We make motors for one large machine-tool builder, whose contract is renewed every year. It needs an AC servo motor for feed drives and indexing units. The motor is bolted to a slide, a belt drive or an oil-filled gearbox, stands in coolant spray and must turn evenly at creeping speed. The axes are horizontal and need no holding when the power is off.

The builder's repair shop must be able to change bearings, connectors and position sensing without spoiling other parts. Wearing parts must be of standard sizes, so that the yearly renewal never ties us to one source.

| Need | Target or limit |
|---|---|
| Rating | 1.5 kW at 2,000 rpm, 7.5 N m; peak 20 N m; top speed 3,000 rpm |
| Amplifier | Three-phase, 200 V; 8.7 A continuous, 26.5 A peak |
| Shaft load | 686 N radial at the shaft's tip, with 343 N axial either way |
| Bearing life (L10) | 15,000 h at that load and 2,000 rpm |
| Machine face | 130 mm square, pilot 110 h7, four M8 bolts with 16 mm washers on a 145 mm circle |
| Shaft end | 22 h6 over 50 mm, tip 55 mm in front of the face, 6 mm key, M6 centre thread |
| Connectors, on top | MIL-DTL-5015, 24-11 power and 20-29 signal |
| Position signal | 5 V, 2,000 pulses a turn, index, commutation at power-up, on three pairs |
| Room, without plugs | 170 mm behind the face, 130 mm above the shaft line |
| Mass | 9 kg at most |
| Protection | IP67 with plugs mated, except the shaft passage, which must keep out gearbox oil |
| Air | 0 to 40 °C, no forced cooling |
| Volume | 6,000 a year |

The designer's answer:

## What the shaft load does to the bearings

The bearings stand 86.5 mm apart, and the load acts 71.5 mm in front of the first. The front bearing therefore carries 686 × 158 / 86.5 = 1,253 N and the rear one 567 N. A wave washer preloads the pair with 70 N, which adds to an outward pull: 343 + 70 = 413 N. The front bearing's equivalent load is 0.56 × 1,253 + 1.9 × 413 = 1.49 kN.

At the undercut behind the shaft's 22 mm end, 686 N × 48 mm on a 21.4 mm section gives 34 MPa, before any notch factor. With a notch factor of 2.5 and 20 N m of torque that becomes about 96 MPa; C45 bears some 250 MPa in rotating bending. At 20 N m the key presses on its hub with 1,818 N over 36 × 2.5 mm, or 20 MPa.

## Choices that set the layout

| Choice | Taken | Rejected, and why |
|---|---|---|
| Front bearing | 6206, C 19.5 kN: (19.5 / 1.49)³ million turns, 18,700 h (23,500 h without the preload) | 6205, C about 14 kN: under 10,000 h |
| Stator core | Star of teeth inside a separate yoke; wound bobbins slide on from outside | One-piece core open at the bore: the winding needle needs a wide slot mouth, which adds cogging, and turns can't be laid as tightly |
| Frame | Extruded, one section throughout | Die-cast tube: 1.5° of draft over 93 mm takes 2.4 mm, and the wall at the end bores is only 2.75 mm |
| Position sensing | Optical disc | Resolver: needs a converter to give the amplifier its pulses |

The front bearing locates the rotor. The rear 6204 slides in its bore, so the shaft can grow as it warms.

## Torque from a 66 mm rotor

At 7.5 N m a rotor 66 mm across and 58 mm long sees a shear of 7.5 / (2π × 0.033² × 0.058) = 19 kPa, moderate for a motor without a fan. The gap is 0.7 mm.

Twelve slots and eight poles let each coil sit on one tooth. They also repeat their cogging every 15°, so the magnets stand in two rows staggered by 7.5°. One key clocks two identical cores; the second is turned end for end.

Each coil has 39 turns of 1.4 mm wire, and four in series make a phase. I expect 33.7 mV/rpm a phase. At 3,000 rpm that is 0.0337 × 3,000 × √3 = 175 V between lines, below the supply's 200 V. Copper loss is 3 × 0.3 Ω × 8.7² = 68 W cold.

A glass-fibre band holds the bonded magnets. At 3,000 rpm each 15.8 g magnet pulls with 0.0158 × 314² × 0.031 = 48 N, so the band bears 61 N on 7 mm², or 9 MPa, of the hundreds it can take.

## Holding a steel core in a hot aluminium frame

The frame is shrunk on by 0.2 mm. At 100 °C it has outgrown the core by 11.5 × 10⁻⁶ × 118 × 80 = 0.11 mm, and 0.09 mm is left. Tolerances can cut that to 0.02 mm, which should still hold about 95 N m, to be tested. A key on the yoke backs it up.

The frame's corners are channels, 128.5 mm across their floors, so that the M8 washers pass.

## Keeping water and oil out

Three O-rings close both frame ends and the encoder cover, each squeezed by a fifth. Flat gaskets lie under the pedestal and both receptacles. The shaft seal has its open side outward, against gearbox oil. It sits in a threaded holder whose nose clamps the front bearing's outer ring, so unscrewing the holder brings out the seal and releases that ring.

## Pieces and processes

| Pieces | Material | Process | What it asks of the shape |
|---|---|---|---|
| Brackets, seal holder, cover, pedestal | Aluminium A380 | Die-cast, machined | Draft; 0.5 mm left on fits |
| Frame | Aluminium 6063-T6 | Extruded, sawn, bored | Constant section |
| Star and yoke sheets, 114 each | Electrical steel M400-50A, 0.5 mm | Stamped | Flat outlines, glued stacks |
| Coils, 12 | Copper | Wound on bobbins | Nested layers |
| Bobbins, lead bush, encoder carrier | PBT-GF30, V0 for the first two | Moulded | Draft, thin even walls |
| Shaft | C45 | Turned, milled, ground | Grinding reliefs |
| Rotor cores, 2 | Sintered steel | Pressed, bored, ground | Ribs and keyway along the press |
| Balance rings, 2 | Brass C260 | Stamped, bored | Holes for putty |
| Encoder hub | 11SMnPb30 | Turned, milled, ground | Pilot ground true to bore |
| Pedestal gasket; phase separators and rating label | NBR; PET | Die-cut | Flat |
| Encoder board | FR4 | Etched, assembled | Round, 70 mm |

Bearings, seal, O-rings, magnets, keys, screws, code disc, opto-sensor and receptacles are bought.

## Leads and encoder wiring

Three 1.5 mm² leads rise from the rear coil ends through a bushed slot into the pedestal. An earth lead has its own screw in the frame. All four have slack, so the power receptacle lifts 25 mm for soldering. Nine thin wires carry 5 V, 0 V, three pairs and the screen from the encoder board to its receptacle.

A dowel and a flat clock the code disc to the rotor. The carrier then swings 4° either way to trim the phase.

## Assembly and repair

1. Slide wound bobbins onto the star, shrink on the yoke, join the leads and varnish.
2. Shrink on the hot frame; fit pedestal and power receptacle.
3. Build the rotor with its bearings, front bracket and seal holder; guide it into the stator.
4. Fit wave washer and rear bracket, then carrier, disc and board.
5. Trim the encoder and close the cover.

The encoder board comes out after four cover screws, two plugs and three board screws.

## Check against the brief

| Target | Verdict |
|---|---|
| 1.5 kW at 2,000 rpm | To be tested; about 7.6 N m at 8.7 A, or 1.6 kW |
| 7.5 N m at 8.7 A | To be tested; with a 55 mm stack that torque arises in the air gap, and iron loss and friction take 0.3 N m of it, so the shaft would need about 9 A. The stack is therefore 58 mm long: 7.5 × 58 / 55 − 0.3 = 7.6 N m, for 3 mm of length, about 0.2 kg and 9 V more between lines at 3,000 rpm. The 0.1 N m in hand rests on estimates, so the torque is still to be measured with the motor hot |
| 20 N m at 26.5 A | To be tested; estimate 21.4 N m, with the teeth saturating |
| 3,000 rpm on 200 V | To be tested; 175 V expected without load; the inductive drop under load is still to be worked out |
| Shaft load, 15,000 h | Met; 18,700 h with outward thrust |
| Machine face, shaft end, connectors | Met; 130 mm square, pilot 109.965 to 110, four 9 mm holes on 145; shaft 21.987 to 22, 50 mm to its shoulder, tip at 55, 6 mm key, M6; 24-11 and 20-29 on top |
| Position signal | Open; the board has a sensor but no circuit yet to send commutation, then pulses, over three pairs. It must be added, then tested at power-up |
| 170 mm behind, 130 mm above | Met; 155 and 117 mm |
| 9 kg | Met; about 8 kg by estimate |
| IP67, gearbox oil | To be tested |
| 40 °C air, no fan | To be tested; first work out the winding's temperature on the builder's machine face, with about 95 W from hot copper and 0.3 × 209 = 63 W from iron and friction |
| Even creeping | To be tested |
| Repair | Met; the bonded lamp is changed with its carrier, the code disc with its hub |
| Standard wearing parts | Met; the bearings are a 6206 and a 6204, and the holder's seat takes a 30 x 47 x 7 shaft seal, as the smaller 30 x 45 x 6 isn't a DIN 3760 size and could tie the renewal to one source |
| 6,000 a year | Processes suit it; not costed |

Weak spots: the encoder board still lacks the circuit for its three pairs, the rated torque has only 0.1 N m in hand and the peak 1.4 N m, both receptacles leak without sealed plugs, and no sensor reports the winding's temperature. If torque falls short, the stack must grow. The builder has yet to confirm sealed plugs and an overload trip that guards the winding; failing that trip, a thermistor must go into the coil ends.

design.py (build123d, millimetres) builds the pieces and their assembly, and ends with product, the parts list, where each made piece names the folder of its shop programs. Its other words: bodies: what moves as one, the first standing still; joins: how the copies of a body hold; joints: a tree, each at 0 in the pose drawn; flexible: thin and springy; cables: drawn only; order: each copy with the way it comes from, and how far; show: about six seconds of the product at work; stands: false if it is held, hung or bolted down; mounted: what a wall, door or bench holds; in_place: wound, tied or threaded where it sits; carries: the load of its use; yearly: how many are made in a year; spec: the ratings, loads, sizes and flows of such a product; drives: what moves each axis; tools: tool points with their payload; tolerances: datums, sizes and fits that matter, by piece. Part 1 of 2:

FILE: design.py
"""AC servo motor: 1.5 kW at 2000 rpm, 130 mm flange, 12 slots and 8 poles, optical encoder."""

from math import atan2, cos, degrees, radians, sin, sqrt, tan

from build123d import *


# Pieces on the shaft line have z rearward and y up. Names in _AT are distances behind the
# mounting face, names in _UP heights above the shaft line. Profiles are (radius, z).
# Names in _LIMITS are the deviations allowed from a diameter as drawn.

STOCK = 0.5  # left on die castings where they are machined
LEAD = 0.5  # lead-in chamfer
DRAFT, CORE_DRAFT, CAST_R = 1.5, 3, 1
SPIGOT_LENGTH, SPIGOT_PLAY = 5, 0.04
CORD, GLAND_DEPTH, GLAND_WIDTH = 1.5, 1.2, 2  # O-rings squeezed by a fifth
SQUEEZED = 0.8  # share of its free thickness that a flat gasket keeps

# Flange, IEC 60072 style: pilot 110 h7, four holes for M8 on PCD 145
FLANGE, FLANGE_DIAGONAL, FLANGE_T, FLANGE_CORNER_R, FLANGE_BEVEL = 130, 165, 12, 5, 0.7
AXIS_HEIGHT = FLANGE / 2
PILOT_D, PILOT_BORE, PILOT_H, DISH_AT = 109.98, 100, 4, -1
PILOT_LIMITS = [-0.015, 0.02]  # h7
MOUNT_PCD, MOUNT_HOLE = 145, 9
JACK_PCD, JACK_ANGLE, JACK_THREAD = 155, -38.7, 6
TIE_PCD, TIE_ANGLE, TIE_THREAD, TIE_HOLE = 135, 31.5, 5, 5.5  # screws into the frame
TIE_TAPPED, TIE_DRILLED = 14, 17
FRONT_SINK_D, FRONT_SINK_DEPTH = 11, 6
FRONT_WALL_AT, RIB_T, RIBS = 4, 4, 6
RIM_WALL, BOLT_SEAT_D, TIE_BOSS_D, FLAT_PAD = 2.5, 16, 15, 36  # round the cored pockets behind the flange

# Seal holder with its radial shaft seal, DIN 3760 A 30 x 47 x 7. It is a ring nut, M75 x 1.5, that a
# three-lug spanner turns by its pockets; its nose is piloted in the bearing's seat and clamps the outer ring
HOLDER_D, HOLDER_AT, HOLDER_T, HOLDER_STEP = 75, -2.5, 7, 0.5
HOLDER_PITCH, HOLDER_LEAD, HOLDER_RELIEF_W, HOLDER_BORE, HOLDER_WEB = 1.5, 1, 2.5, 41, 2
NOSE_PLAY, NOSE_LEAD = 0.06, 0.3
POCKET_BORE, POCKET_D, POCKET_DEPTH, POCKET_RIB, POCKETS = 57, 66, 4, 8, 3
SEAL_D, SEAL_T = 47, 7  # its open side faces out, against the oil of a gearbox
THREAD_END_AT = HOLDER_AT + HOLDER_T
HOLDER_FLOOR_AT = THREAD_END_AT + HOLDER_RELIEF_W

# Bearings, ISO 15: a locating 6206 and a floating 6204. Under 686 N at the shaft's end and 343 N
# of thrust the 6206 (C 19.5 kN, P 1.38 kN) has an L10 of 23,500 h at 2000 rpm
FRONT_BORE, FRONT_D, FRONT_T, FRONT_AT, FRONT_BALLS = 30, 62, 16, 8.5, 9
REAR_BORE, REAR_D, REAR_T, REAR_AT, REAR_BALLS = 20, 47, 14, 96, 8
BALL_SHARE, BALL_PLAY, BEARING_EDGE = 0.29, 0.04, 0.6
JOURNAL_PRESS, HOUSING_PLAY = 0.01, 0.01
JOURNAL_LIMITS, FRONT_HOUSING_LIMITS = [-0.008, 0.001], [-0.01, 0.009]  # k5 and H6; the rear bore keeps its play, so that its ring slides when cold
SHOULDER_AT, SHOULDER_BORE, SHOULDER_T, FRONT_HUB_D, REAR_HUB_D = FRONT_AT + FRONT_T, 56, 2.5, 68.6, 56
CLIP_GROOVE_D, CLIP_GROOVE_W, CLIP_T = 28.6, 1.6, 1.5  # DIN 471, 30 x 1.5
WAVE_D, WAVE_BORE, WAVE_T, WAVE_ROOM, WAVE_PRELOAD = 46, 39, 0.5, 2, 0.2

# Frame
FRAME_FLATS, FRAME_LOBES, FRAME_LENGTH = 129, 83, 93
FRAME_FLOOR_D = MOUNT_PCD - BOLT_SEAT_D - 0.5  # the channels pass an M8's washer, ISO 7089
LOBE_R, CHANNEL_R = 5, 8
FRAME_UP, FRAME_END_AT = FRAME_FLATS / 2, FLANGE_T + FRAME_LENGTH
FRAME_SEAT, FRAME_SHOULDER_BORE, FRAME_RAW_BORE = 123, 116, 114
LEAD_SLOT_AT, LEAD_SLOT_L, LEAD_SLOT_W = 94.5, 28, 10
BUSH_WALL, BUSH_LENGTH, BUSH_FLANGE, BUSH_PLAY = 1.2, 6.5, 1.2, 0.15  # lines the lead slot
EARTH_X, EARTH_AT, EARTH_THREAD, EARTH_WASHER_T = 15, 63, 4, 0.8

# Rear bracket
REAR_PLATE_T, REAR_PLATE_R, REAR_WALL_T, REAR_ROUND_D = 9, 1.5, 12, 127.5
REAR_DISH, REAR_RIB_H, REAR_HOLE = 7.5, 2.5, 22
REAR_SINK_D, REAR_SINK_FLOOR = 9.5, 4

# Encoder cover
COVER_AT, COVER_LENGTH, COVER_D, COVER_DRAFT = FRAME_END_AT + REAR_WALL_T, 38, 115, 1
COVER_RIM_D, COVER_RIM_T = FRAME_FLOOR_D, 3
COVER_SEAT, COVER_END_T = 110, 4
LUG_ANGLE, LUG_TIP_R, LUG_TIP_W, LUG_FLANK, LUG_BLEND = 32.5, 65.5, 11, 30, 4
FIN_PITCH, FINS_IN_GROUP, FIN_FRONT_R, FIN_REAR_R, FIN_FRONT_T, FIN_REAR_T = 12.5, 5, 64, 61.5, 3.2, 2
COVER_PCD, COVER_THREAD, COVER_HOLE, WELL_D, WELL_FLOOR = 119, 3, 3.4, 6.2, 5
COVER_TAPPED, COVER_DRILLED = 8, 9.5
TOWER, TOWER_AT, TOWER_UP, TOWER_R = 38, 136.5, 76, 2
TOWER_WELL_W, TOWER_WELL_L, TOWER_CORNER = 31, 30, 6

# Pedestal
PEDESTAL_AT, PEDESTAL_FOOT, PEDESTAL_TOP, PEDESTAL_H, PEDESTAL_R, PEDESTAL_EDGE_R = 79, 50, 46, 27.5, 2, 1.8
PEDESTAL_WALL, PEDESTAL_DECK, PEDESTAL_HOLE = 3, 4, 35.6
FOOT_X, FOOT_Y, FOOT_W, FOOT_T, FOOT_THREAD, FOOT_HOLE, PAD_SPAN = 12.5, -4, 14, 4, 4, 4.5, 42  # each foot reaches over 1.5 d from its screw
DOWEL_X, DOWEL_D, DOWEL_LENGTH, DOWEL_PRESS, DOWEL_HOLE, DOWEL_HOLE_DEPTH = 18.3, 3, 6, 0.02, 3.2, 3.5  # ISO 2338, pressed half in
DOWEL_DRILL, DOWEL_DRILLED = 2.9, 3.7
FEET, DOWELS = ([(x, FOOT_Y) for x in (-out, out)] for out in (FOOT_X, DOWEL_X))
CORNER_BOSS, CORNER_DEPTH, CORNER_TAPPED, CORNER_DRILLED = 7, 11, 7.5, 8.5
EARTH_LAND_D = 38  # bare ring on which the power receptacle's shell seats, inside its gasket
GASKET, GASKET_T, GASKET_R = 50.5, 1.5, 2.5  # gaskets are drawn at their free thickness
GASKET_WINDOW, GASKET_WAIST, PAD_H = PEDESTAL_FOOT - 2 * PEDESTAL_WALL, 39, SQUEEZED * GASKET_T
PEDESTAL_UP = FRAME_UP + PAD_H

# Receptacles, MIL-DTL-5015 shell sizes 24 (1 1/2-18 UNEF) and 20 (1 1/4-18 UNEF)
UNEF_PITCH, PLATE_THREAD = 25.4 / 18, 3
POWER = dict(plate=44.5, plate_t=3, holes=34.9, hole=3.7, barrel=38.1, bore=33.5, height=22.5, rear=34.6, rear_h=8, gasket_t=1.5, gasket_bore=38.4)
SIGNAL = dict(plate=38, plate_t=2.5, holes=29.4, hole=3.2, barrel=31.75, bore=26.5, height=21, rear=28.6, rear_h=7, gasket_t=1, gasket_bore=29)
BARREL_BLEND = 1
LAND_TOP = PEDESTAL_H + SQUEEZED * POWER["gasket_t"]
POWER_UP, SIGNAL_UP = PEDESTAL_UP + LAND_TOP, TOWER_UP + SQUEEZED * SIGNAL["gasket_t"]
TOWER_TAPPED, TOWER_DRILLED = 8, 10
PHASE_PINS = [(x, 0) for x in (-9, 0, 9)]
SPARE_PINS = [(x, y) for y in (-8, 8) for x in (6.5, 0, -6.5)]
SIGNAL_PINS = [(r * cos(radians(a)), r * sin(radians(a))) for r, step in ((9, 30), (4.5, 90), (0, 360)) for a in range(0, 360, step)]
CUP_LENGTH = 5  # solder cups
PLATE_WASHER_D, PLATE_WASHER_T, LOCK_WASHER_T = 10, 0.8, 0.4
CAP_D, CAP_H, CAP_TOP_T, CAP_DIMPLE_D, CAP_RIBS, CAP_RIB_D = 34, 15, 1.2, 22, 6, 1

# Stator. The core is in two parts: a star of teeth, tied at the bore by thin bridges, and a yoke. The coils
# are wound on bobbins, which slide onto the teeth from outside before the yoke goes over them
STATOR_D, STATOR_BORE, STACK, STACK_AT, SHEET_T = 118, 67.4, 58, 31, 0.5
STATOR_SHRINK = 0.2  # the frame goes on at 160 C; at 100 C, 0.09 is left and holds 420 N m
STATOR_LIMITS = [-0.055, 0.055]  # the smallest yoke stays tight in the hot frame
SLOTS, TOOTH_W, SLOT_FROM, SLOT_R, BRIDGE_L, BRIDGE_T = 12, 8.5, 35.1, 0.3, 4.5, 0.5
STAR_D, STAR_PRESS, YOKE_BORE, TOOTH_PLAY = 109.6, 0.02, 108.4, 0.04
SHEET_PITCH = SHEET_T + 0.009  # with coat and glue; star and yoke are built to the stack's height, +0.1 / -0.4, by a sheet more or less
SHEETS, SLOT_PITCH, STACK_END_AT = round(STACK / SHEET_PITCH), 360 / SLOTS, STACK_AT + STACK
TAB_ANGLE, TAB_W, TAB_H, TAB_PLAY = 255, 6, 1.5, 0.3  # the yoke's key, in a groove along the whole frame
WIRE_D, ENAMELLED_D, WIRE_PITCH = 1.4, 1.5, 1.52  # IEC 60317 grade 2
# Each layer nests in the grooves of the last: its first and last row, and how far it stands out at the
# front, where the wire steps from row to row, as it climbs onto that layer and as it runs on. 39 turns.
LAYERS = ((9, 0, 0, 0), (0.5, 8.5, 1.3, 1.6), (9, 0, 2.4, 3.5), (2.5, 8.5, 5.1, 3.8), (9, 6, 4.5, 5.6))
WINDING_FROM, ROWS, TAIL, LEAD_IN_R, LEAD_IN_ANGLE = 36.3, 10, 14.5, 4, 45
WINDING_TO = WINDING_FROM + ROWS * WIRE_PITCH
BOBBIN_WALL, BOBBIN_DRAFT, BARREL_W, WINDOW_W, WINDOW_L, CROWN = 0.8, 0.6, 10.5, TOOTH_W + 0.1, STACK + 0.4, 5
INNER_CHEEK_T, INNER_CHEEK_W, OUTER_CHEEK_T, OUTER_CHEEK_W, LEAD_WAY_W = 1, 18.4, 1.1, 26.6, 1.8
LEG_LENGTH = WINDOW_L + 2 * BOBBIN_WALL
COIL_AT = STACK_AT + (STACK - LEG_LENGTH) / 2
SEPARATOR_W, SEPARATOR_L, SEPARATOR_T, SEPARATOR_R = 19.4, 78, 0.25, 1

# Rotor
ROTOR_D, BAND_T, CORE_D, CORE_BORE, CORE_PRESS = 66, 0.25, 57, 32, 0.03
POLES, STAGGER, MAGNET_EDGE_T, BOND = 8, 7.5, 1.4, 0.03
MAGNET_END_PLAY = 0.3  # between balance ring and the other row, for the scatter of the core's length as sintered
MAGNET_L = STACK / 2 - MAGNET_END_PLAY
POLE_RIB_W, POLE_RIB_H = 1.6, 1
CORE_KEY_L, CORE_KEYWAY_W, CORE_KEYWAY_DEPTH, CORE_KEYWAY_R = 50, 6.1, 3.1, 0.4  # a 6 x 6 key clocks both rows of magnets
RING_D, RING_T, RING_PCD, RING_HOLE, RING_LEAD = 65, 3, 48, 5, 0.3

# Shaft: end 22 h6 with a parallel key, DIN 6885 A 6 x 6 x 42
SHAFT_D, SHAFT_OUT, SHAFT_USABLE = 21.99, 55, 50
SHAFT_LIMITS = [-0.003, 0.01]  # h6
KEY_W, KEY_L, KEY_FROM_END, KEYWAY_W, KEYWAY_DEPTH = 6, 42, 3, 5.97, 3.5  # keyway 6 P9
KEY_AT, KEYWAY_UP = -SHAFT_OUT + KEY_FROM_END + KEY_L / 2, SHAFT_D / 2 - KEYWAY_DEPTH
CORE_KEY_AT, CORE_KEYWAY_UP = STACK_AT + STACK / 2, CORE_BORE / 2 - KEYWAY_DEPTH
END_THREAD, END_SINK_D = 6, 10
END_TAPPED, END_DRILLED = 20, 24
RELIEF_W, RELIEF_DEPTH, BLEND_R = 2, 0.3, 2
LAND_D, COLLAR_D, ABUTMENT_D, NECK_D = 29.95, 37, 26, 16
STUB_D, STUB_PLAY, STUB_AT, STUB_END_AT = 10, 0.01, 116, 134
STUB_THREAD, STUB_TAPPED, STUB_DRILLED, STUB_SINK_D = 4, 8, 10.5, 5
HUB_DOWEL_AT, HUB_DOWEL_UP = 120, (STUB_D - DOWEL_LENGTH) / 2  # in line with the keyways

# Encoder. The rotor's key, the dowel in the stub and the flat on the hub clock the commutation
# tracks to the magnets within 1.5 degrees. Hub and pilot centre the tracks within 0.02
HUB_D, HUB_LENGTH, HUB_BORE_DEPTH, HUB_HOLE, HUB_FLANGE_D, HUB_FLANGE_T = 16, 22, 19, 4.5, 26, 2
HUB_SLOT_W, HUB_SLOT_L = DOWEL_D + 0.05, HUB_DOWEL_AT - STUB_AT + DOWEL_D
DISC_D, DISC_T, DISC_AT, DISC_PLAY, DISC_FLAT, TRACK_R, LAMP_ANGLE = 39, 1, 133, 0.02, 7, 17.5, 180
# Seen from the shaft end, U, V, W (red, white, black) turn the rotor clockwise, and the first pole clockwise of the
# keys is a south pole. Track U rises at that pole's middle, as phase U's voltage rises through zero
TRACK_U_ANGLE = 180 / POLES
CARRIER_SEAT, CARRIER_SEAT_DEPTH, CARRIER_PLAY = 57, 2, 0.1
CARRIER_H, CARRIER_WALL, DECK_H, DECK_HOLE, PLASTIC_DRAFT = 19, 2, 6, 18, 1
EAR_PCD, EAR_ANGLE, EAR_SPAN, EAR_W, EAR_T, EAR_SWING, EAR_THREAD, EAR_SLOT_W = 78, 30, 88, 16, 2.5, 4, 3, 3.4
POST_PCD, POSTS, POST_D, POST_HOLE, POST_HOLE_DEPTH = 60, 3, 6.6, 2.3, 9
PEG_PCD, PEG_ANGLES, PEG_D, PEG_H, PEG_POST_D, PEG_HOLE = 58, (150, 315), 2.4, 2.6, 4, 2.5  # they pilot the board, one way round
LAMP_D, LAMP_H, LAMP_RIM_T, LAMP_TUBE_D, LAMP_TUBE_H, WIRE_NOTCH_W = 4.7, 6.2, 0.3, 8.4, 6, 8  # TO-18
BOARD_D, BOARD_T, BOARD_HOLE, BOARD_SCREW_HOLE, BOARD_AT = 70, 1.6, 18, 3.2, COVER_AT + CARRIER_H
SENSOR_W, SENSOR_H = 5, 0.9  # QFN32; its cells are the reticle, 1.1 from the disc
SOCKET_PITCH, SOCKET_DEPTH, SOCKET_H, SOCKET_MOUTH_R, PLUG_OUT = 1.25, 4, 4.25, 32.5, 3  # JST GH
HARNESS_WAYS, HARNESS_ANGLE, LAMP_WAYS = 9, 270, 2

# Labels, left blank
LABEL_L, LABEL_H, LABEL_T, LABEL_R, LABEL_AT = 54, 32, 0.2, 1, 58.5


def section(profile, radius=0):
    """A half section to revolve about z; with a radius, its inside corners are rounded."""
    with BuildSketch(Plane.XZ) as half:
        with BuildLine():
            Polyline(*profile, close=True)
        make_face()
        if radius:
            points = [Vector(point) for point in profile]
            triples = [(points[k - 2], points[k - 1], points[k]) for k in range(len(points))]
            winding = sum(a.cross(b).Z for a, b, _ in triples)
            inside = [b for a, b, c in triples if (b - a).cross(c - b).Z * winding < 0]
            fillet([v for v in half.vertices() if Vector(v) in inside], radius)
    return half.sketch


def ring_section(bore, outside, start, end):
    return section([(bore / 2, start), (outside / 2, start), (outside / 2, end), (bore / 2, end)])


def slope(length, angle):
    return length * tan(radians(angle))


def spigot(seat, root, way):
    """Profile of a spigot for a bore, from its root to its chamfered tip."""
    r, tip = (seat - SPIGOT_PLAY) / 2, root + way * SPIGOT_LENGTH
    return [(r, root), (r, tip - way * LEAD), (r - LEAD, tip)]


def gland(seat, middle):
    """Section of the O-ring groove in a spigot."""
    return ring_section(seat - 2 * GLAND_DEPTH, seat, middle - GLAND_WIDTH / 2, middle + GLAND_WIDTH / 2)


PITCH = {3: 0.5, 4: 0.7, 5: 0.8, 6: 1}  # ISO coarse threads


def tapped_hole(thread, tapped, drilled):
    """The room of a blind tapped hole that runs down from z = 0."""
    core = (thread - PITCH[thread]) / 2
    with BuildPart() as hole:
        revolve(section([(0, 0), (thread / 2, 0), (thread / 2, -tapped), (core, -tapped), (core, -drilled), (0, -drilled - slope(core, 20))]), Axis.Z)
    return hole.part


def blind_hole(d, depth):
    """The room of a hole that runs down from z = 0 and ends in the drill's point."""
    with BuildPart() as hole:
        revolve(section([(0, 0), (d / 2, 0), (d / 2, -depth), (0, -depth - slope(d / 2, 20))]), Axis.Z)
    return hole.part


def dowel_seat():
    """A reamed hole; the dowel stops where the reamer did."""
    with BuildPart() as seat:
        add(blind_hole(DOWEL_DRILL, DOWEL_DRILLED))
        revolve(ring_section(0, DOWEL_D - DOWEL_PRESS, -DOWEL_LENGTH / 2, 0), Axis.Z)
    return seat.part


def core_pin(hole, start, end):
    """The tapered room that a die leaves for a drilled hole."""
    r = (hole - STOCK) / 2
    with BuildPart() as pin:
        revolve(section([(0, start), (r, start), (r - slope(abs(end - start), CORE_DRAFT), end), (0, end)]), Axis.Z)
    return pin.part


def corners(square):
    return [(x * square / 2, y * square / 2) for x, y in ((-1, -1), (1, -1), (1, 1), (-1, 1))]


# ---- Housing ----

FRONT_HUB_END = SHOULDER_AT + SHOULDER_T
FRONT_FACE = [(PILOT_D / 2 - LEAD, -PILOT_H), (PILOT_D / 2, LEAD - PILOT_H), (PILOT_D / 2, 0), (FLANGE_DIAGONAL / 2 + 1, 0)]
FRONT_RECESS = [(HOLDER_D / 2 + out, z) for out, z in ((0, DISH_AT), (0, THREAD_END_AT), (RELIEF_DEPTH, THREAD_END_AT), (RELIEF_DEPTH, HOLDER_FLOOR_AT))]
FRONT_HOUSING = [*(((FRONT_D + HOUSING_PLAY) / 2 + out, z) for out, z in ((LEAD, HOLDER_FLOOR_AT), (0, HOLDER_FLOOR_AT + LEAD), (0, SHOULDER_AT))),
                 (SHOULDER_BORE / 2, SHOULDER_AT), (SHOULDER_BORE / 2, FRONT_HUB_END + 1)]


def flange_outline(inset=0):
    with BuildSketch() as outline:
        Rectangle(FLANGE - 2 * inset, FLANGE - 2 * inset)
        Circle(FLANGE_DIAGONAL / 2 - inset, mode=Mode.INTERSECT)
        fillet(outline.vertices(), FLANGE_CORNER_R - inset)
    return outline.sketch


def flange_pockets(back):
    """What lies between the flange's rim, its spigot and its bosses."""
    rim = flange_outline(RIM_WALL)
    with BuildSketch() as room:
        add(rim)
        Circle(FRAME_SEAT / 2 + STOCK + 0.3, mode=Mode.SUBTRACT)
        with PolarLocations(FLANGE / 2, 4):
            Rectangle(FLAT_PAD, FLAT_PAD, mode=Mode.SUBTRACT)
        for pcd, count, angle, boss in ((MOUNT_PCD, 4, 45, BOLT_SEAT_D), (TIE_PCD, 4, TIE_ANGLE, TIE_BOSS_D), (JACK_PCD, 2, JACK_ANGLE, 2 * JACK_THREAD)):
            with PolarLocations(pcd / 2, count, angle):
                Circle(boss / 2, mode=Mode.SUBTRACT)
    with BuildSketch() as pockets:
        add([face for face in room.faces() if face.area > 15])
        fillet([v for v in pockets.vertices() if min(v.distance(corner) for corner in rim.vertices()) > 0.01], 0.8 * CAST_R)
    with BuildPart() as cores:
        extrude(pockets.sketch, back - FRONT_WALL_AT, taper=CORE_DRAFT)
        mirror(about=Plane.XY.offset(back / 2), mode=Mode.REPLACE)
    return cores.part


def front_bracket_casting():
    back, tip, floor, shoulder = FLANGE_T + STOCK, FLANGE_T + SPIGOT_LENGTH + STOCK, HOLDER_FLOOR_AT - STOCK, SHOULDER_AT - STOCK
    pilot, seat, recess, hub = PILOT_D / 2 + STOCK, FRAME_SEAT / 2 + STOCK, (HOLDER_D - HOLDER_PITCH) / 2 - STOCK, FRONT_HUB_D / 2
    hole, housing, boss_end = SHOULDER_BORE / 2 - STOCK, FRONT_D / 2 - STOCK, HOLDER_FLOOR_AT + 4
    dish = [(PILOT_BORE / 2 + 0.5, -PILOT_H), (PILOT_BORE / 2 - 0.5, DISH_AT)]
    trough = [(hub + 0.5, boss_end), (recess + 4.5, boss_end), (recess + 6, FRONT_WALL_AT), (seat - 4.3, FRONT_WALL_AT)]
    with BuildPart() as casting:
        extrude(Pos(Z=back) * flange_outline(), -back - STOCK, taper=DRAFT)
        chamfer(casting.edges().group_by(Axis.Z)[0], FLANGE_BEVEL + STOCK)
        revolve(ring_section(0, 2 * seat - 4, -STOCK, back), Axis.Z, mode=Mode.SUBTRACT)
        # Pilot rim, dished wall, bearing hub and spigot
        revolve(section([
            (seat, -STOCK), (pilot + 0.2, -STOCK), (pilot, -PILOT_H), *dish, (recess + 0.2, DISH_AT), (recess - 0.2, floor),
            (housing + 0.3, floor), (housing - 0.3, shoulder), (hole - 0.1, shoulder), (hole + 0.1, FRONT_HUB_END), (hub, FRONT_HUB_END),
            *trough, (seat - 3.6, tip), (seat - 0.2, tip), (seat, back)], radius=CAST_R), Axis.Z)
        # Ribs
        with BuildSketch(Plane.XY.offset(FRONT_WALL_AT - 1)), PolarLocations((recess + seat) / 2, RIBS):
            Rectangle(seat - recess - 3, RIB_T)
        extrude(amount=FRONT_AT - FRONT_WALL_AT + 1, taper=CORE_DRAFT)
        add(flange_pockets(back), mode=Mode.SUBTRACT)
        # Cored leads of the holes
        for pcd, count, angle, d, start, end in (
                (MOUNT_PCD, 4, 45, MOUNT_HOLE, -STOCK, back), (JACK_PCD, 2, JACK_ANGLE, JACK_THREAD - PITCH[JACK_THREAD], -STOCK, back),
                (TIE_PCD, 4, TIE_ANGLE, FRONT_SINK_D, -STOCK, FRONT_SINK_DEPTH - STOCK), (TIE_PCD, 4, TIE_ANGLE, TIE_HOLE, FRONT_SINK_DEPTH - STOCK, back)):
            with PolarLocations(pcd / 2, count, angle):
                add(core_pin(d, start, end), mode=Mode.SUBTRACT)
    return casting.part


def make_front_bracket():
    edge, tip, clear = FLANGE_DIAGONAL / 2 + 1, FLANGE_T + SPIGOT_LENGTH, FRONT_HUB_END + 1
    with BuildPart() as bracket:
        add(front_bracket_casting())
        revolve(section([*FRONT_FACE, (edge, -PILOT_H)]), Axis.Z, mode=Mode.SUBTRACT)
        revolve(section([(0, DISH_AT), *FRONT_RECESS, *FRONT_HOUSING, (0, clear)]), Axis.Z, mode=Mode.SUBTRACT)
        revolve(section([(PILOT_BORE / 2, clear), (PILOT_BORE / 2, tip), *spigot(FRAME_SEAT, FLANGE_T, 1)[::-1], (edge, FLANGE_T), (edge, clear)]), Axis.Z, mode=Mode.SUBTRACT)
        revolve(gland(FRAME_SEAT, FLANGE_T + SPIGOT_LENGTH / 2), Axis.Z, mode=Mode.SUBTRACT)
        with PolarLocations(MOUNT_PCD / 2, 4, 45):
            Hole(MOUNT_HOLE / 2)
        with PolarLocations(JACK_PCD / 2, 2, JACK_ANGLE):
            Hole(JACK_THREAD / 2)
        with PolarLocations(TIE_PCD / 2, 4, TIE_ANGLE), Locations(Rot(X=180)):
            CounterBoreHole(TIE_HOLE / 2, FRONT_SINK_D / 2, FRONT_SINK_DEPTH)
    return bracket.part


HOLDER_END, HOLDER_BACK, NOSE_R = FRONT_AT - HOLDER_AT, SEAL_T + HOLDER_WEB, (FRONT_D - NOSE_PLAY) / 2
HOLDER_FACE = [(POCKET_BORE / 2 - 2 * HOLDER_STEP, 0), (POCKET_BORE / 2 - HOLDER_STEP, HOLDER_STEP)]
HOLDER_RIM = [(HOLDER_D / 2 - less, z) for less, z in ((HOLDER_LEAD, HOLDER_STEP), (0, HOLDER_STEP + HOLDER_LEAD), (0, HOLDER_T - HOLDER_LEAD), (HOLDER_LEAD, HOLDER_T))]
HOLDER_NOSE = [(NOSE_R, HOLDER_T), (NOSE_R, HOLDER_END - NOSE_LEAD), (NOSE_R - NOSE_LEAD, HOLDER_END)]
HOLDER_SEAT = [(SEAL_D / 2 + LEAD, 0), (SEAL_D / 2, LEAD), (SEAL_D / 2, SEAL_T), (HOLDER_BORE / 2, SEAL_T), (HOLDER_BORE / 2, HOLDER_END)]


def seal_holder_casting():
    rim, nose, seat, bore = HOLDER_D / 2 + STOCK, NOSE_R + STOCK, SEAL_D / 2 - STOCK, HOLDER_BORE / 2 - STOCK
    hollow = [(SHOULDER_BORE / 2 - 0.4, HOLDER_END + STOCK), (SHOULDER_BORE / 2 - 1.2, HOLDER_BACK)]
    lean = slope(POCKET_DEPTH + STOCK, CORE_DRAFT + 2)
    floor = [(POCKET_D / 2 - lean, POCKET_DEPTH), (POCKET_BORE / 2 + lean, POCKET_DEPTH)]
    with BuildPart() as casting:
        revolve(section([(seat + 0.2, -STOCK), (POCKET_BORE / 2, -STOCK), *floor[::-1], (POCKET_D / 2, -STOCK), (rim - 0.1, -STOCK),
                         (rim + 0.2, HOLDER_T + STOCK), (nose + 0.1, HOLDER_T + STOCK), (nose - 0.1, HOLDER_END + STOCK),
                         *hollow, (bore + 0.1, HOLDER_BACK), (bore - 0.1, SEAL_T - STOCK), (seat - 0.25, SEAL_T - STOCK)], radius=CAST_R), Axis.Z)
        with BuildSketch(Plane.XY.offset(POCKET_DEPTH)), PolarLocations((POCKET_BORE + POCKET_D) / 4, POCKETS):
            Rectangle(POCKET_RIB, POCKET_RIB + 2 * lean)
        extrude(amount=-POCKET_DEPTH - STOCK, taper=CORE_DRAFT + 2)
    return casting.part


def make_seal_holder():
    with BuildPart() as holder:
        add(seal_holder_casting())
        revolve(section([*HOLDER_FACE, *HOLDER_RIM, *HOLDER_NOSE, *HOLDER_SEAT[::-1]]), Axis.Z, mode=Mode.INTERSECT)
    return holder.part


def frame_outline():
    """A square whose corners are channels for the mounting bolts."""
    with BuildSketch() as outline:
        Circle(FRAME_FLOOR_D / 2)
        Rectangle(FRAME_FLATS - 1, FRAME_FLATS - 1, mode=Mode.INTERSECT)
        for turn in (0, 90):
            RectangleRounded(FRAME_FLATS, FRAME_LOBES, LOBE_R, rotation=turn)
        fillet([v for v in outline.vertices() if abs(Vector(v).length - FRAME_FLOOR_D / 2) < 0.01], CHANNEL_R)
    return outline.sketch


STATOR_SEAT, STATOR_STOP = STATOR_D - STATOR_SHRINK, STACK_END_AT - FLANGE_T
FRAME_MOUTH = [(FRAME_SEAT / 2 + LEAD, 0), (FRAME_SEAT / 2, 2 * LEAD), (FRAME_SEAT / 2, SPIGOT_LENGTH + 1)]
FRAME_BORE = [*FRAME_MOUTH, (STATOR_D / 2 + LEAD, SPIGOT_LENGTH + 1), (STATOR_D / 2 + LEAD, STATOR_STOP - STACK - 4),
              (STATOR_SEAT / 2, STATOR_STOP - STACK - 2), (STATOR_SEAT / 2, STATOR_STOP), (FRAME_SHOULDER_BORE / 2, STATOR_STOP)]
FRAME_REAR_MOUTH = [(r, FRAME_LENGTH - z) for r, z in (*FRAME_MOUTH, (FRAME_SHOULDER_BORE / 2, SPIGOT_LENGTH + 1))]


def frame_hollow():
    """The bore as extruded, with the groove for the yoke's key."""
    with BuildSketch() as hollow:
        Circle(FRAME_RAW_BORE / 2)
        with PolarLocations(STATOR_D / 2 + TAB_H + TAB_PLAY - TAB_W / 2, 1, TAB_ANGLE):
            RectangleRounded(TAB_W, TAB_W + TAB_PLAY, LEAD)
    return hollow.sketch


def make_frame():
    top = Plane((0, FRAME_UP, -FLANGE_T), x_dir=(-1, 0, 0), z_dir=(0, 1, 0))
    tie_hole = tapped_hole(TIE_THREAD, TIE_TAPPED, TIE_DRILLED)
    with BuildPart() as frame:
        extrude(frame_outline() - frame_hollow(), FRAME_LENGTH)
        revolve(section([(0, 0), *FRAME_BORE, *FRAME_REAR_MOUTH[::-1], (0, FRAME_LENGTH)]), Axis.Z, mode=Mode.SUBTRACT)
        with PolarLocations(TIE_PCD / 2, 4, TIE_ANGLE), Locations(Rot(X=180)):
            add(tie_hole, mode=Mode.SUBTRACT)
        with PolarLocations(TIE_PCD / 2, 4, -TIE_ANGLE), Locations(Pos(Z=FRAME_LENGTH)):
            add(tie_hole, mode=Mode.SUBTRACT)
        # Way for the leads, and threads for the pedestal and the earth screw
        with BuildSketch(top):
            with Locations((0, LEAD_SLOT_AT)):
                SlotOverall(LEAD_SLOT_L, LEAD_SLOT_W)
            with Locations((0, PEDESTAL_AT)), Locations(*FEET):
                Circle(FOOT_THREAD / 2)
            with Locations((EARTH_X, EARTH_AT)):
                Circle(EARTH_THREAD / 2)
        extrude(amount=-FRAME_UP / 2, mode=Mode.SUBTRACT)
        with Locations(top), Locations((0, PEDESTAL_AT)), Locations(*DOWELS):
            add(dowel_seat(), mode=Mode.SUBTRACT)
    return frame.part


REAR_HUB_END = REAR_AT - FRAME_END_AT
REAR_HUB_FLOOR = REAR_HUB_END + REAR_T + WAVE_ROOM
REAR_HOUSING = [((REAR_D + HOUSING_PLAY) / 2 + out, z) for out, z in ((LEAD, REAR_HUB_END), (0, REAR_HUB_END + LEAD), (0, REAR_HUB_FLOOR))]
REAR_RECESS = [(CARRIER_SEAT / 2 + out, REAR_WALL_T - depth) for out, depth in ((LEAD, 0), (0, LEAD), (0, CARRIER_SEAT_DEPTH))]
COVER_SPIGOT_BORE = COVER_SEAT - 7


def rear_bracket_casting():
    face, hub_end, floor = REAR_WALL_T + STOCK, REAR_HUB_END - STOCK, REAR_HUB_FLOOR - STOCK
    seat, lip, lip_bore = FRAME_SEAT / 2 + STOCK, COVER_SEAT / 2 + STOCK, COVER_SPIGOT_BORE / 2 - STOCK
    housing, recess, hole, hub = REAR_D / 2 - STOCK, CARRIER_SEAT / 2 - STOCK, REAR_HOLE / 2 - STOCK, REAR_HUB_D / 2
    with BuildPart() as casting:
        extrude(Pos(Z=-STOCK) * frame_outline(), REAR_PLATE_T + STOCK, taper=DRAFT)
        fillet(casting.edges().group_by(Axis.Z)[-1], REAR_PLATE_R)
        with BuildSketch(Plane.XY.offset(REAR_PLATE_T - REAR_PLATE_R)):
            Circle(REAR_ROUND_D / 2)
        extrude(amount=face - REAR_PLATE_T + REAR_PLATE_R, taper=CORE_DRAFT)
        revolve(ring_section(0, 2 * seat - 4, -STOCK, face), Axis.Z, mode=Mode.SUBTRACT)
        # Both spigots, the encoder seat and the bearing hub
        revolve(section([
            (seat, -STOCK), (seat, face), (lip + 0.1, face), (lip - 0.1, face + SPIGOT_LENGTH), (lip_bore + 0.2, face + SPIGOT_LENGTH), (lip_bore - 0.2, face),
            (recess + 0.1, face), (recess - 0.2, face - CARRIER_SEAT_DEPTH), (hole + 0.2, face - CARRIER_SEAT_DEPTH), (hole - 0.2, floor),
            (housing - 0.35, floor), (housing + 0.3, hub_end), (hub, hub_end), (hub + 0.6, REAR_DISH), (seat - 4.3, REAR_DISH),
            (seat - 3.6, -SPIGOT_LENGTH - STOCK), (seat - 0.2, -SPIGOT_LENGTH - STOCK)], radius=CAST_R), Axis.Z)
        # Ribs, and bosses for the screws of encoder and cover
        with BuildSketch(Plane.XY.offset(REAR_DISH)):
            with PolarLocations((hub + seat) / 2 - 1.5, RIBS):
                Rectangle(seat - hub, RIB_T)
            with PolarLocations(EAR_PCD / 2, 2, EAR_ANGLE):
                Circle(EAR_THREAD + 0.5)
        extrude(amount=-REAR_RIB_H, taper=2 * CORE_DRAFT)
        with BuildSketch(Plane.XY.offset(REAR_DISH)), PolarLocations(COVER_PCD / 2, 4, LUG_ANGLE):
            Circle(COVER_THREAD + 0.5)
        extrude(amount=-REAR_DISH, taper=DRAFT)
        with PolarLocations(TIE_PCD / 2, 4, -TIE_ANGLE):
            add(core_pin(REAR_SINK_D, face, REAR_SINK_FLOOR + STOCK), mode=Mode.SUBTRACT)
    return casting.part


def make_rear_bracket():
    edge, tip, between = FLANGE_DIAGONAL / 2, REAR_WALL_T + SPIGOT_LENGTH, EAR_PCD / 2
    with BuildPart() as bracket:
        add(rear_bracket_casting())
        revolve(section([
            (edge, 0), *spigot(FRAME_SEAT, 0, -1), (between, -SPIGOT_LENGTH), (between, REAR_HUB_END), *REAR_HOUSING,
            (REAR_HOLE / 2, REAR_HUB_FLOOR), (REAR_HOLE / 2, REAR_WALL_T - CARRIER_SEAT_DEPTH), *REAR_RECESS[::-1],
            (COVER_SPIGOT_BORE / 2, REAR_WALL_T), (COVER_SPIGOT_BORE / 2, tip), *spigot(COVER_SEAT, REAR_WALL_T, 1)[::-1], (edge, REAR_WALL_T)]),
            Axis.Z, mode=Mode.INTERSECT)
        revolve(gland(FRAME_SEAT, -SPIGOT_LENGTH / 2), Axis.Z, mode=Mode.SUBTRACT)
        revolve(gland(COVER_SEAT, REAR_WALL_T + SPIGOT_LENGTH / 2), Axis.Z, mode=Mode.SUBTRACT)
        with Locations(Pos(Z=REAR_WALL_T)):
            with PolarLocations(TIE_PCD / 2, 4, -TIE_ANGLE):
                CounterBoreHole(TIE_HOLE / 2, REAR_SINK_D / 2, REAR_WALL_T - REAR_SINK_FLOOR)
            with PolarLocations(COVER_PCD / 2, 4, LUG_ANGLE):
                add(tapped_hole(COVER_THREAD, COVER_TAPPED, COVER_DRILLED), mode=Mode.SUBTRACT)
            with PolarLocations(EAR_PCD / 2, 2, EAR_ANGLE):
                Hole(EAR_THREAD / 2)
    return bracket.part


COVER_MOUTH = [(COVER_SEAT / 2 + out, z) for out, z in ((LEAD, 0), (0, 2 * LEAD), (0, SPIGOT_LENGTH + LEAD), (-1, SPIGOT_LENGTH + LEAD + 1))]
TOWER_TOP = Plane((0, TOWER_UP, TOWER_AT - COVER_AT), x_dir=(-1, 0, 0), z_dir=(0, 1, 0))


def cover_room():
    """The hollow of the cover as cast."""
    with BuildPart() as room:
        with BuildSketch(Plane.XY.offset(-STOCK)):
            Circle(COVER_SEAT / 2 - STOCK)
        extrude(amount=COVER_LENGTH - COVER_END_T + STOCK, taper=2 * COVER_DRAFT)
        fillet(room.edges().sort_by(Axis.Z)[-1], 2 * CAST_R)
    return room.part


def tower_well():
    """The eight-sided way from the receptacle into the cover."""
    with BuildPart() as well:
        with BuildSketch(TOWER_TOP.offset(2)) as mouth:
            Rectangle(TOWER_WELL_W, TOWER_WELL_L)
            chamfer(mouth.vertices(), TOWER_CORNER)
            fillet(mouth.vertices(), 3)
        extrude(amount=-30, taper=2)
    return well.part


def encoder_cover_casting():
    rim, rise = Plane.XY.offset(COVER_RIM_T), COVER_LENGTH - COVER_RIM_T
    root, front = COVER_D / 2 - 2, COVER_RIM_T - TOWER_R
    with BuildPart() as fin:
        for along, tip, thick in ((0, FIN_FRONT_R, FIN_FRONT_T), (rise, FIN_REAR_R, FIN_REAR_T)):
            foot = COVER_D / 2 - slope(along, COVER_DRAFT) - 0.2
            with BuildSketch(rim.offset(along)) as blade, Locations((root, 0)):
                Rectangle(tip - root, thick, align=(Align.MIN, Align.CENTER))
                Rectangle(foot - root, thick + 4 * CAST_R, align=(Align.MIN, Align.CENTER))
                fillet(blade.vertices().group_by(Axis.X)[1].sort_by(Axis.Y)[1:3], 1.5 * CAST_R)
                fillet(blade.vertices().group_by(Axis.X)[-1], 0.6 * CAST_R)
        loft(ruled=True)
    with BuildPart() as tower:
        with BuildSketch(Plane.XZ.offset(-root + 5)) as plan:
            with Locations((0, front)):
                Trapezoid(TOWER, COVER_LENGTH - front, 90 - COVER_DRAFT, align=(Align.CENTER, Align.MIN))
            fillet(plan.vertices(), TOWER_R)
        extrude(amount=-TOWER)
        split(bisect_by=Plane((0, TOWER_UP + STOCK / 2, COVER_LENGTH), z_dir=(0, 1, slope(1, COVER_DRAFT))), keep=Keep.BOTTOM)
    with BuildSketch(rim) as lugs:
        with PolarLocations(LUG_TIP_R - 6, 4, LUG_ANGLE):
            Trapezoid(LUG_TIP_W + 2 * slope(12, LUG_FLANK), 12, 90 - LUG_FLANK, rotation=-90)
        fillet(lugs.vertices(), 1.5 * CAST_R)
        Circle(COVER_D / 2 - 0.1)
        fillet([v for v in lugs.vertices() if abs(Vector(v.X, v.Y).length - COVER_D / 2 + 0.1) < 0.01 and abs(v.Y) > 1], LUG_BLEND)
    with BuildPart() as casting:
        revolve(section([(0, -STOCK), (COVER_RIM_D / 2 - 0.2, -STOCK), (COVER_RIM_D / 2, COVER_RIM_T), (COVER_D / 2, COVER_RIM_T),
                         (COVER_D / 2 - slope(rise, COVER_DRAFT), COVER_LENGTH), (0, COVER_LENGTH)]), Axis.Z)
        extrude(lugs.sketch, rise, taper=COVER_DRAFT)
        extrude(lugs.sketch, -COVER_RIM_T - STOCK, taper=CORE_DRAFT)
        angles = [LUG_ANGLE + 45 + 90 * group + FIN_PITCH * (k - FINS_IN_GROUP // 2) for group in range(4) for k in range(FINS_IN_GROUP)]
        with Locations(*[Rot(Z=angle) for angle in angles if abs(angle - 90) > FIN_PITCH]):
            add(fin.part)
        add(tower.part)
        add(cover_room(), mode=Mode.SUBTRACT)
        add(tower_well(), mode=Mode.SUBTRACT)
        # The lugs are cored down to the screws' seats
        with PolarLocations(COVER_PCD / 2, 4, LUG_ANGLE), Locations(Pos(Z=WELL_FLOOR)):
            Cone(WELL_D / 2, WELL_D / 2 + 1, COVER_LENGTH - WELL_FLOOR, align=(Align.CENTER, Align.CENTER, Align.MIN), mode=Mode.SUBTRACT)
    return casting.part


def make_encoder_cover():
    with BuildPart() as cover:
        add(encoder_cover_casting())
        revolve(section([(0, -1), (TOWER_UP, -1), (TOWER_UP, 0), *COVER_MOUTH, (0, COVER_MOUTH[-1][1])]), Axis.Z, mode=Mode.SUBTRACT)
        with BuildSketch(TOWER_TOP):
            Rectangle(TOWER + 2, TOWER + 2)
        extrude(amount=2, mode=Mode.SUBTRACT)
        with Locations(TOWER_TOP), Locations(*corners(SIGNAL["holes"])):
            add(tapped_hole(PLATE_THREAD, TOWER_TAPPED, TOWER_DRILLED), mode=Mode.SUBTRACT)
        with PolarLocations(COVER_PCD / 2, 4, LUG_ANGLE):
            Hole(COVER_HOLE / 2)
    return cover.part


def pedestal_well():
    """The way for the receptacle's back, and for a key to the screws in the feet."""
    top = LAND_TOP + STOCK
    with BuildPart() as well:
        revolve(section([(0, FOOT_T), (PEDESTAL_HOLE / 2 - slope(top - FOOT_T, DRAFT), FOOT_T), (PEDESTAL_HOLE / 2, top), (0, top)]), Axis.Z)
    return well.part


def pedestal_casting():
    ceiling, reach = PEDESTAL_H - PEDESTAL_DECK, PEDESTAL_TOP / 2 - FOOT_X + FOOT_W / 2
    with BuildPart() as casting:
        for wall, top, mode in ((0, PEDESTAL_H + STOCK, Mode.ADD), (PEDESTAL_WALL, ceiling, Mode.SUBTRACT)):
            for z in (-STOCK, top):
                side = PEDESTAL_FOOT - (PEDESTAL_FOOT - PEDESTAL_TOP) * z / PEDESTAL_H - 2 * wall
                with BuildSketch(Plane.XY.offset(z)):
                    RectangleRounded(side, side, PEDESTAL_R)
            loft(ruled=True, mode=mode)
        fillet(casting.edges().filter_by_position(Axis.Z, ceiling - 0.1, ceiling + 0.1), CAST_R)
        fillet(casting.edges().group_by(Axis.Z)[-1], PEDESTAL_EDGE_R)
        with BuildSketch(Plane.XY.offset(PEDESTAL_H + STOCK)):
            Circle(EARTH_LAND_D / 2 + STOCK)
        extrude(amount=LAND_TOP - PEDESTAL_H, taper=CORE_DRAFT)
        # Two feet that stand on the frame inside the gasket, and four bosses for blind threads
        feet = [(side * (PEDESTAL_TOP - reach) / 2, FOOT_Y) for side in (-1, 1)]
        for places, length, width, end in ((feet, reach, FOOT_W, -PAD_H - STOCK), (corners(POWER["holes"] + CAST_R), CORNER_BOSS + CAST_R, CORNER_BOSS + CAST_R, PEDESTAL_H - CORNER_DEPTH)):
            for place in places:
                for z, lean in ((ceiling + CAST_R, 0), (end, slope(ceiling + CAST_R - end, DRAFT))):
                    with BuildSketch(Plane.XY.offset(z)), Locations(place):
                        RectangleRounded(length - 2 * lean, width - 2 * lean, CAST_R)
                loft(ruled=True)
        add(pedestal_well(), mode=Mode.SUBTRACT)
    return casting.part


def make_pedestal():
    with BuildPart() as pedestal:
        add(pedestal_casting())
        split(bisect_by=Plane.XY.offset(-PAD_H), keep=Keep.TOP)
        split(bisect_by=Plane.XY.offset(LAND_TOP), keep=Keep.BOTTOM)
        revolve(ring_section(EARTH_LAND_D, 2 * PEDESTAL_FOOT, PEDESTAL_H, LAND_TOP), Axis.Z, mode=Mode.SUBTRACT)
        with BuildSketch():
            Rectangle(2 * PEDESTAL_FOOT, 2 * PEDESTAL_FOOT)
            Rectangle(PAD_SPAN, PAD_SPAN, mode=Mode.SUBTRACT)
        extrude(amount=-2 * PAD_H, mode=Mode.SUBTRACT)
        with Locations(*FEET):
            Hole(FOOT_HOLE / 2)
        with Locations(Pos(Z=-PAD_H)), Locations(*DOWELS), Locations(Rot(X=180)):
            add(blind_hole(DOWEL_HOLE, DOWEL_HOLE_DEPTH), mode=Mode.SUBTRACT)
        with Locations(Pos(Z=PEDESTAL_H)), Locations(*corners(POWER["holes"])):
            add(tapped_hole(PLATE_THREAD, CORNER_TAPPED, CORNER_DRILLED), mode=Mode.SUBTRACT)
    return pedestal.part


def make_lead_bush():
    with BuildPart() as bush:
        for z, out, length, taper, mode in ((-BUSH_WALL, BUSH_FLANGE, BUSH_WALL, 0, Mode.ADD), (0, -BUSH_PLAY, BUSH_LENGTH, PLASTIC_DRAFT, Mode.ADD),
                                            (-BUSH_WALL, -BUSH_WALL, BUSH_WALL + BUSH_LENGTH, PLASTIC_DRAFT, Mode.SUBTRACT)):
            with BuildSketch(Plane.XY.offset(z)):
                SlotOverall(LEAD_SLOT_L + 2 * out, LEAD_SLOT_W + 2 * out)
            extrude(amount=length, taper=taper, mode=mode)
        mouths = bush.faces().filter_by(Plane.XY).sort_by(Axis.Z)
        fillet([edge for mouth in (mouths[0], mouths[-1]) for edge in mouth.inner_wires()[0].edges()], BUSH_WALL / 2)
    return bush.part


def gasket_window():
    """Its two notches fit round the pedestal's feet."""
    with BuildSketch() as window:
        RectangleRounded(GASKET_WAIST, GASKET_WINDOW, GASKET_R)
        with Locations((0, FOOT_Y)):
            Rectangle(PAD_SPAN + 0.2, FOOT_W - 1)
        fillet(window.vertices().filter_by_position(Axis.Y, FOOT_Y - FOOT_W / 2, FOOT_Y + FOOT_W / 2), LEAD)
    return window.sketch


def make_pedestal_gasket():
    with BuildPart() as gasket:
        with BuildSketch():
            RectangleRounded(GASKET, GASKET, GASKET_R)
            add(gasket_window(), mode=Mode.SUBTRACT)
        extrude(amount=GASKET_T)
    return gasket.part


def make_rating_label(length=LABEL_L, height=LABEL_H):
    with BuildPart() as label:
        with BuildSketch():
            RectangleRounded(length, height, LABEL_R)
        extrude(amount=LABEL_T)
    return label.part


# ---- Stator ----

def slot_punch():
    """A slot on the x axis, between two parallel-sided teeth: open outward, and shut at the bore by its bridge."""
    flank = [(x, slope(x, SLOT_PITCH / 2) - TOOTH_W / 2 / cos(radians(SLOT_PITCH / 2))) for x in (SLOT_FROM, STAR_D / 2 + 1)]
    half = [(STATOR_BORE / 2 + BRIDGE_T, BRIDGE_L / 2), (SLOT_FROM, BRIDGE_L / 2), *flank]
    return [(x, -y) for x, y in half] + half[::-1]


def make_lamination():
    """A sheet of the star."""
    with BuildSketch() as slot:
        Polygon(*slot_punch(), align=None)
        fillet(slot.vertices(), SLOT_R)
    with BuildPart() as lamination:
        with BuildSketch():
            Circle(STAR_D / 2)
            Circle(STATOR_BORE / 2, mode=Mode.SUBTRACT)
            with PolarLocations(0, SLOTS):
                add(slot.sketch, mode=Mode.SUBTRACT)
        extrude(amount=SHEET_T)
    return lamination.part


def yoke_outline():
    with BuildSketch() as outline:
        Circle(STATOR_D / 2)
        with PolarLocations(STATOR_D / 2, 1, TAB_ANGLE):
            RectangleRounded(2 * TAB_H, TAB_W, SHEET_T)
    return outline.sketch


def yoke_window():
    """A shallow pocket takes the end of each tooth."""
    with BuildSketch() as window:
        with PolarLocations(YOKE_BORE / 2, SLOTS, SLOT_PITCH / 2):
            Rectangle(TOOTH_W, TOOTH_W + TOOTH_PLAY)
        Circle(YOKE_BORE / 2)
        Circle((STAR_D - STAR_PRESS) / 2, mode=Mode.INTERSECT)
    return window.sketch


def make_yoke_lamination():
    with BuildPart() as lamination:
        extrude(yoke_outline() - yoke_window(), SHEET_T)
    return lamination.part


def bobbin_cores():
    """The window for the tooth, the hollows of the two round ends, and the way in for the wire."""
    with BuildPart() as cores:
        with BuildSketch(Plane.XZ.offset(INNER_CHEEK_T - WINDING_FROM)):
            SlotCenterToCenter(LEG_LENGTH, WINDOW_W - 0.2)
            Rectangle(LEG_LENGTH + 0.6, BARREL_W, mode=Mode.SUBTRACT)
            Rectangle(WINDOW_L - 0.1, WINDOW_W)
        extrude(amount=WINDING_FROM - INNER_CHEEK_T - WINDING_TO - OUTER_CHEEK_T, taper=-0.5)
        with BuildSketch(Plane.XZ.offset(-WINDING_TO)), Locations((LEG_LENGTH / 2, BARREL_W / 2)):
            Rectangle(OUTER_CHEEK_W / 2, LEAD_WAY_W, align=(Align.MIN, Align.MIN))
        extrude(amount=-OUTER_CHEEK_T)
    return cores.part

def bobbin_cheek(middle, thick, width):
    """Thickest where the mould parts, and longer at the front, where the layers cross."""
    edge = thick / 2 - slope(width / 2, BOBBIN_DRAFT)
    with BuildPart() as cheek:
        with BuildSketch(Plane.YZ), Locations((middle, 0)):
            Polygon((thick / 2, 0), (edge, width / 2), (-edge, width / 2), (-thick / 2, 0), (-edge, -width / 2), (edge, -width / 2), align=None)
        extrude(amount=LEG_LENGTH, both=True)
        with BuildSketch(Plane.XZ), Locations((-CROWN / 2, 0)):
            SlotCenterToCenter(LEG_LENGTH + CROWN, width - 0.02)
        extrude(amount=-STATOR_D, mode=Mode.INTERSECT)
    return cheek.part


def make_bobbin():
    """The stack runs rearward along x, the tooth outward along y."""
    with BuildPart() as bobbin:
        with BuildSketch(Plane.XZ.offset(INNER_CHEEK_T / 2 - WINDING_FROM)):
            SlotCenterToCenter(LEG_LENGTH, BARREL_W)
        extrude(amount=WINDING_FROM - WINDING_TO - INNER_CHEEK_T)
        add(bobbin_cheek(WINDING_FROM - INNER_CHEEK_T / 2, INNER_CHEEK_T, INNER_CHEEK_W))
        add(bobbin_cheek(WINDING_TO + OUTER_CHEEK_T / 2, OUTER_CHEEK_T, OUTER_CHEEK_W))
        add(bobbin_cores(), mode=Mode.SUBTRACT)
    return bobbin.part


def make_phase_separator():
    """Stands between the two coils of a slot, and on between their ends."""
    with BuildPart() as separator:
        with BuildSketch():
            RectangleRounded(SEPARATOR_W, SEPARATOR_L, SEPARATOR_R)
        extrude(amount=SEPARATOR_T)
    return separator.part


def coil_legs():
    """The front ends of the wire's straight runs through the two slots, in the order in which it is wound."""
    legs = []
    for layer, (first, last, climb, rise) in enumerate(LAYERS):
        side, step = (BARREL_W + WIRE_PITCH) / 2 + layer * WIRE_PITCH * sin(radians(60)), 1 if last > first else -1
        for k in range(round(abs(last - first)) + 1):
            x, z = WINDING_FROM + (first + k * step + 0.5) * WIRE_PITCH, -rise if k else -climb
            legs += [Vector(legs[-1].X, -legs[-1].Y, z), Vector(x, -side, z)] if legs else [Vector(x, -side)]
    return legs[1:]


# The start of the wire leaves through the outer cheek in an S
LEAD_IN_OUT, LEAD_IN_LENGTH = 2 * LEAD_IN_R * (1 - cos(radians(LEAD_IN_ANGLE))), 2 * LEAD_IN_R * sin(radians(LEAD_IN_ANGLE))
COIL_TIPS = [Vector(leg.X + out, leg.Y, LEG_LENGTH + TAIL) for leg, out in ((coil_legs()[0], LEAD_IN_OUT), (coil_legs()[-1], 0))]


def make_coil():
    legs = coil_legs()
    backs = [Vector(leg.X, leg.Y, LEG_LENGTH) for leg in legs[:-1]] + [COIL_TIPS[-1]]
    swerve = Vector(LEAD_IN_OUT, 0, LEAD_IN_LENGTH)
    with BuildPart() as coil:
        with BuildLine() as wire:
            run = Line(COIL_TIPS[0], backs[0] + swerve)
            for share in (0.5, 0):
                run = TangentArc(run @ 1, backs[0] + swerve * share, tangent=run % 1)
            for k, (front, back) in enumerate(zip(legs, backs)):
                run = Line(front, back) if k % 2 else Line(back, front)
                if k + 1 < len(legs):
                    TangentArc(run @ 1, (backs if k % 2 else legs)[k + 1], tangent=run % 1)
        with BuildSketch(Plane(COIL_TIPS[0])):
            Circle(ENAMELLED_D / 2)
        sweep(path=wire.wire())
    return coil.part


# ---- Rotor ----

SEAL_STEP_AT, COLLAR_END_AT, ROTOR_END_AT = SHAFT_USABLE - SHAFT_OUT, STACK_AT - RING_T, STACK_END_AT + RING_T + 1
# Diameter, start and end of each step, from the collar to either end
SHAFT_FRONT = [(FRONT_BORE + JOURNAL_PRESS, SHOULDER_AT, FRONT_AT), (LAND_D, FRONT_AT - CLIP_GROOVE_W, SEAL_STEP_AT), (SHAFT_D, SEAL_STEP_AT, -SHAFT_OUT)]
SHAFT_REAR = [(CORE_BORE + CORE_PRESS, COLLAR_END_AT, ROTOR_END_AT), (ABUTMENT_D, ROTOR_END_AT, REAR_AT), (REAR_BORE + JOURNAL_PRESS, REAR_AT, REAR_AT + REAR_T + 1),
              (NECK_D, REAR_AT + REAR_T + 1, STUB_AT), (STUB_D - STUB_PLAY, STUB_AT, STUB_END_AT)]
SHAFT_CHAMFER, SEAL_LEAD = 0.8, 1.6
# Root diameter, start and end of the grinding reliefs and the snap ring's groove
FRONT_GROOVES = [(FRONT_BORE - 2 * RELIEF_DEPTH, SHOULDER_AT - RELIEF_W, SHOULDER_AT), (CLIP_GROOVE_D, FRONT_AT - CLIP_GROOVE_W, FRONT_AT)]
REAR_GROOVES = [(d - 2 * RELIEF_DEPTH, start, start + RELIEF_W) for d, start, _ in SHAFT_REAR[::2]]
BLEND_CENTRE = SHAFT_D / 2 - RELIEF_DEPTH + BLEND_R, SEAL_STEP_AT - BLEND_R  # the rounded undercut at the shaft end's shoulder


def stepped(steps):
    """Profile of shaft steps, each chamfered at its end; the snap ring's groove keeps square edges."""
    profile = []
    for d, start, end in steps:
        back = SEAL_LEAD if d == LAND_D else SHAFT_CHAMFER if start > end else -SHAFT_CHAMFER
        profile += [(BLEND_CENTRE[0], start), (d / 2, start - BLEND_R)] if d == SHAFT_D else [(d / 2, start)]
        profile += [(d / 2, end)] if end == FRONT_AT else [(d / 2, end + back), (d / 2 - SHAFT_CHAMFER, end)]
    return profile


def make_shaft():
    with BuildPart() as shaft:
        revolve(section([(0, END_SINK_D / 2 - SHAFT_OUT), (END_SINK_D / 2, -SHAFT_OUT), *stepped(SHAFT_FRONT)[::-1], (COLLAR_D / 2, SHOULDER_AT), (COLLAR_D / 2, COLLAR_END_AT),
                         *stepped(SHAFT_REAR), (STUB_SINK_D / 2, STUB_END_AT), (0, STUB_END_AT - STUB_SINK_D / 2)]), Axis.Z)
        for root, start, end in FRONT_GROOVES + REAR_GROOVES:
            revolve(ring_section(root, COLLAR_D, start, end), Axis.Z, mode=Mode.SUBTRACT)
        with Locations(Pos(Z=BLEND_CENTRE[1])):
            Torus(BLEND_CENTRE[0], BLEND_R - 0.01, mode=Mode.SUBTRACT)
        for floor, middle, length in ((KEYWAY_UP, KEY_AT, KEY_L), (CORE_KEYWAY_UP, CORE_KEY_AT, CORE_KEY_L)):
            with BuildSketch(Plane.XZ.offset(-floor)), Locations((0, middle)):
                SlotOverall(length, KEYWAY_W, rotation=90)
            extrude(amount=-KEY_W, mode=Mode.SUBTRACT)
        with Locations(Pos(0, STUB_D / 2, HUB_DOWEL_AT) * Rot(X=-90)):
            add(dowel_seat(), mode=Mode.SUBTRACT)
        with Locations(Pos(Z=-SHAFT_OUT) * Rot(X=180)):
            add(tapped_hole(END_THREAD, END_TAPPED, END_DRILLED), mode=Mode.SUBTRACT)
        with Locations(Pos(Z=STUB_END_AT)):
            add(tapped_hole(STUB_THREAD, STUB_TAPPED, STUB_DRILLED), mode=Mode.SUBTRACT)
    return shaft.part


def rotor_core_outline():
    with BuildSketch() as outline:
        Circle(CORE_D / 2)
        with PolarLocations(CORE_D / 2, POLES, -STAGGER / 2):
            RectangleRounded(2 * POLE_RIB_H, POLE_RIB_W, 0.3)
    return outline.sketch


def core_keyway():
    with BuildSketch() as keyway, Locations((0, CORE_BORE / 2)):
        RectangleRounded(CORE_KEYWAY_W, 2 * CORE_KEYWAY_DEPTH, CORE_KEYWAY_R)
    return keyway.sketch


def make_rotor_core():  # its ribs stand half the stagger off the keyway, and the second core is turned end for end
    with BuildPart() as core:
        extrude(rotor_core_outline() - core_keyway(), STACK / 2)
        with Locations(Rot(X=180), Pos(Z=STACK / 2)):
            CounterSinkHole(CORE_BORE / 2, CORE_BORE / 2 + LEAD, counter_sink_angle=60)
    return core.part


def make_balance_ring():  # the holes take balancing putty
    with BuildPart() as ring:
        with BuildSketch():
            Circle(RING_D / 2)
        extrude(amount=RING_T)
        with Locations(Rot(X=180)):
            CounterSinkHole(CORE_BORE / 2, CORE_BORE / 2 + RING_LEAD, counter_sink_angle=90)
        with PolarLocations(RING_PCD / 2, POLES):
            Hole(RING_HOLE / 2)
    return ring.part


def make_magnet():  # crowned, so that its edges are a third as thick as its middle
    seat = CORE_D / 2 + BOND
    foot = sqrt(seat**2 - (POLE_RIB_W / 2 + 0.1) ** 2)
    low, high = (Vector(r, -POLE_RIB_W / 2 - 0.1).rotate(Axis.Z, 180 / POLES) for r in (foot, foot + MAGNET_EDGE_T))
    with BuildPart() as magnet:
        with BuildSketch():
            with BuildLine():
                under = ThreePointArc(low, (seat, 0), (low.X, -low.Y))
                crown = ThreePointArc((high.X, -high.Y), (ROTOR_D / 2 - BAND_T, 0), high)
                Line(under @ 1, crown @ 0)
                Line(crown @ 1, under @ 0)
            make_face()
        extrude(amount=MAGNET_L)
    return magnet.part


# ---- Encoder ----

DISC_SEAT, DISC_PILOT_R = DISC_AT - STUB_AT, (HUB_D - DISC_PLAY) / 2
HUB_FRONT = [(HUB_D / 2 - LEAD, 0), (HUB_D / 2, LEAD), (HUB_D / 2, DISC_SEAT - HUB_FLANGE_T), (HUB_FLANGE_D / 2, DISC_SEAT - HUB_FLANGE_T)]
HUB_REAR = [(DISC_PILOT_R - LEAD, HUB_LENGTH), (DISC_PILOT_R, HUB_LENGTH - LEAD), (DISC_PILOT_R, DISC_SEAT), (HUB_FLANGE_D / 2, DISC_SEAT)]
HUB_BORE = [(STUB_D / 2 + LEAD, 0), (STUB_D / 2, LEAD), (STUB_D / 2, HUB_BORE_DEPTH)]
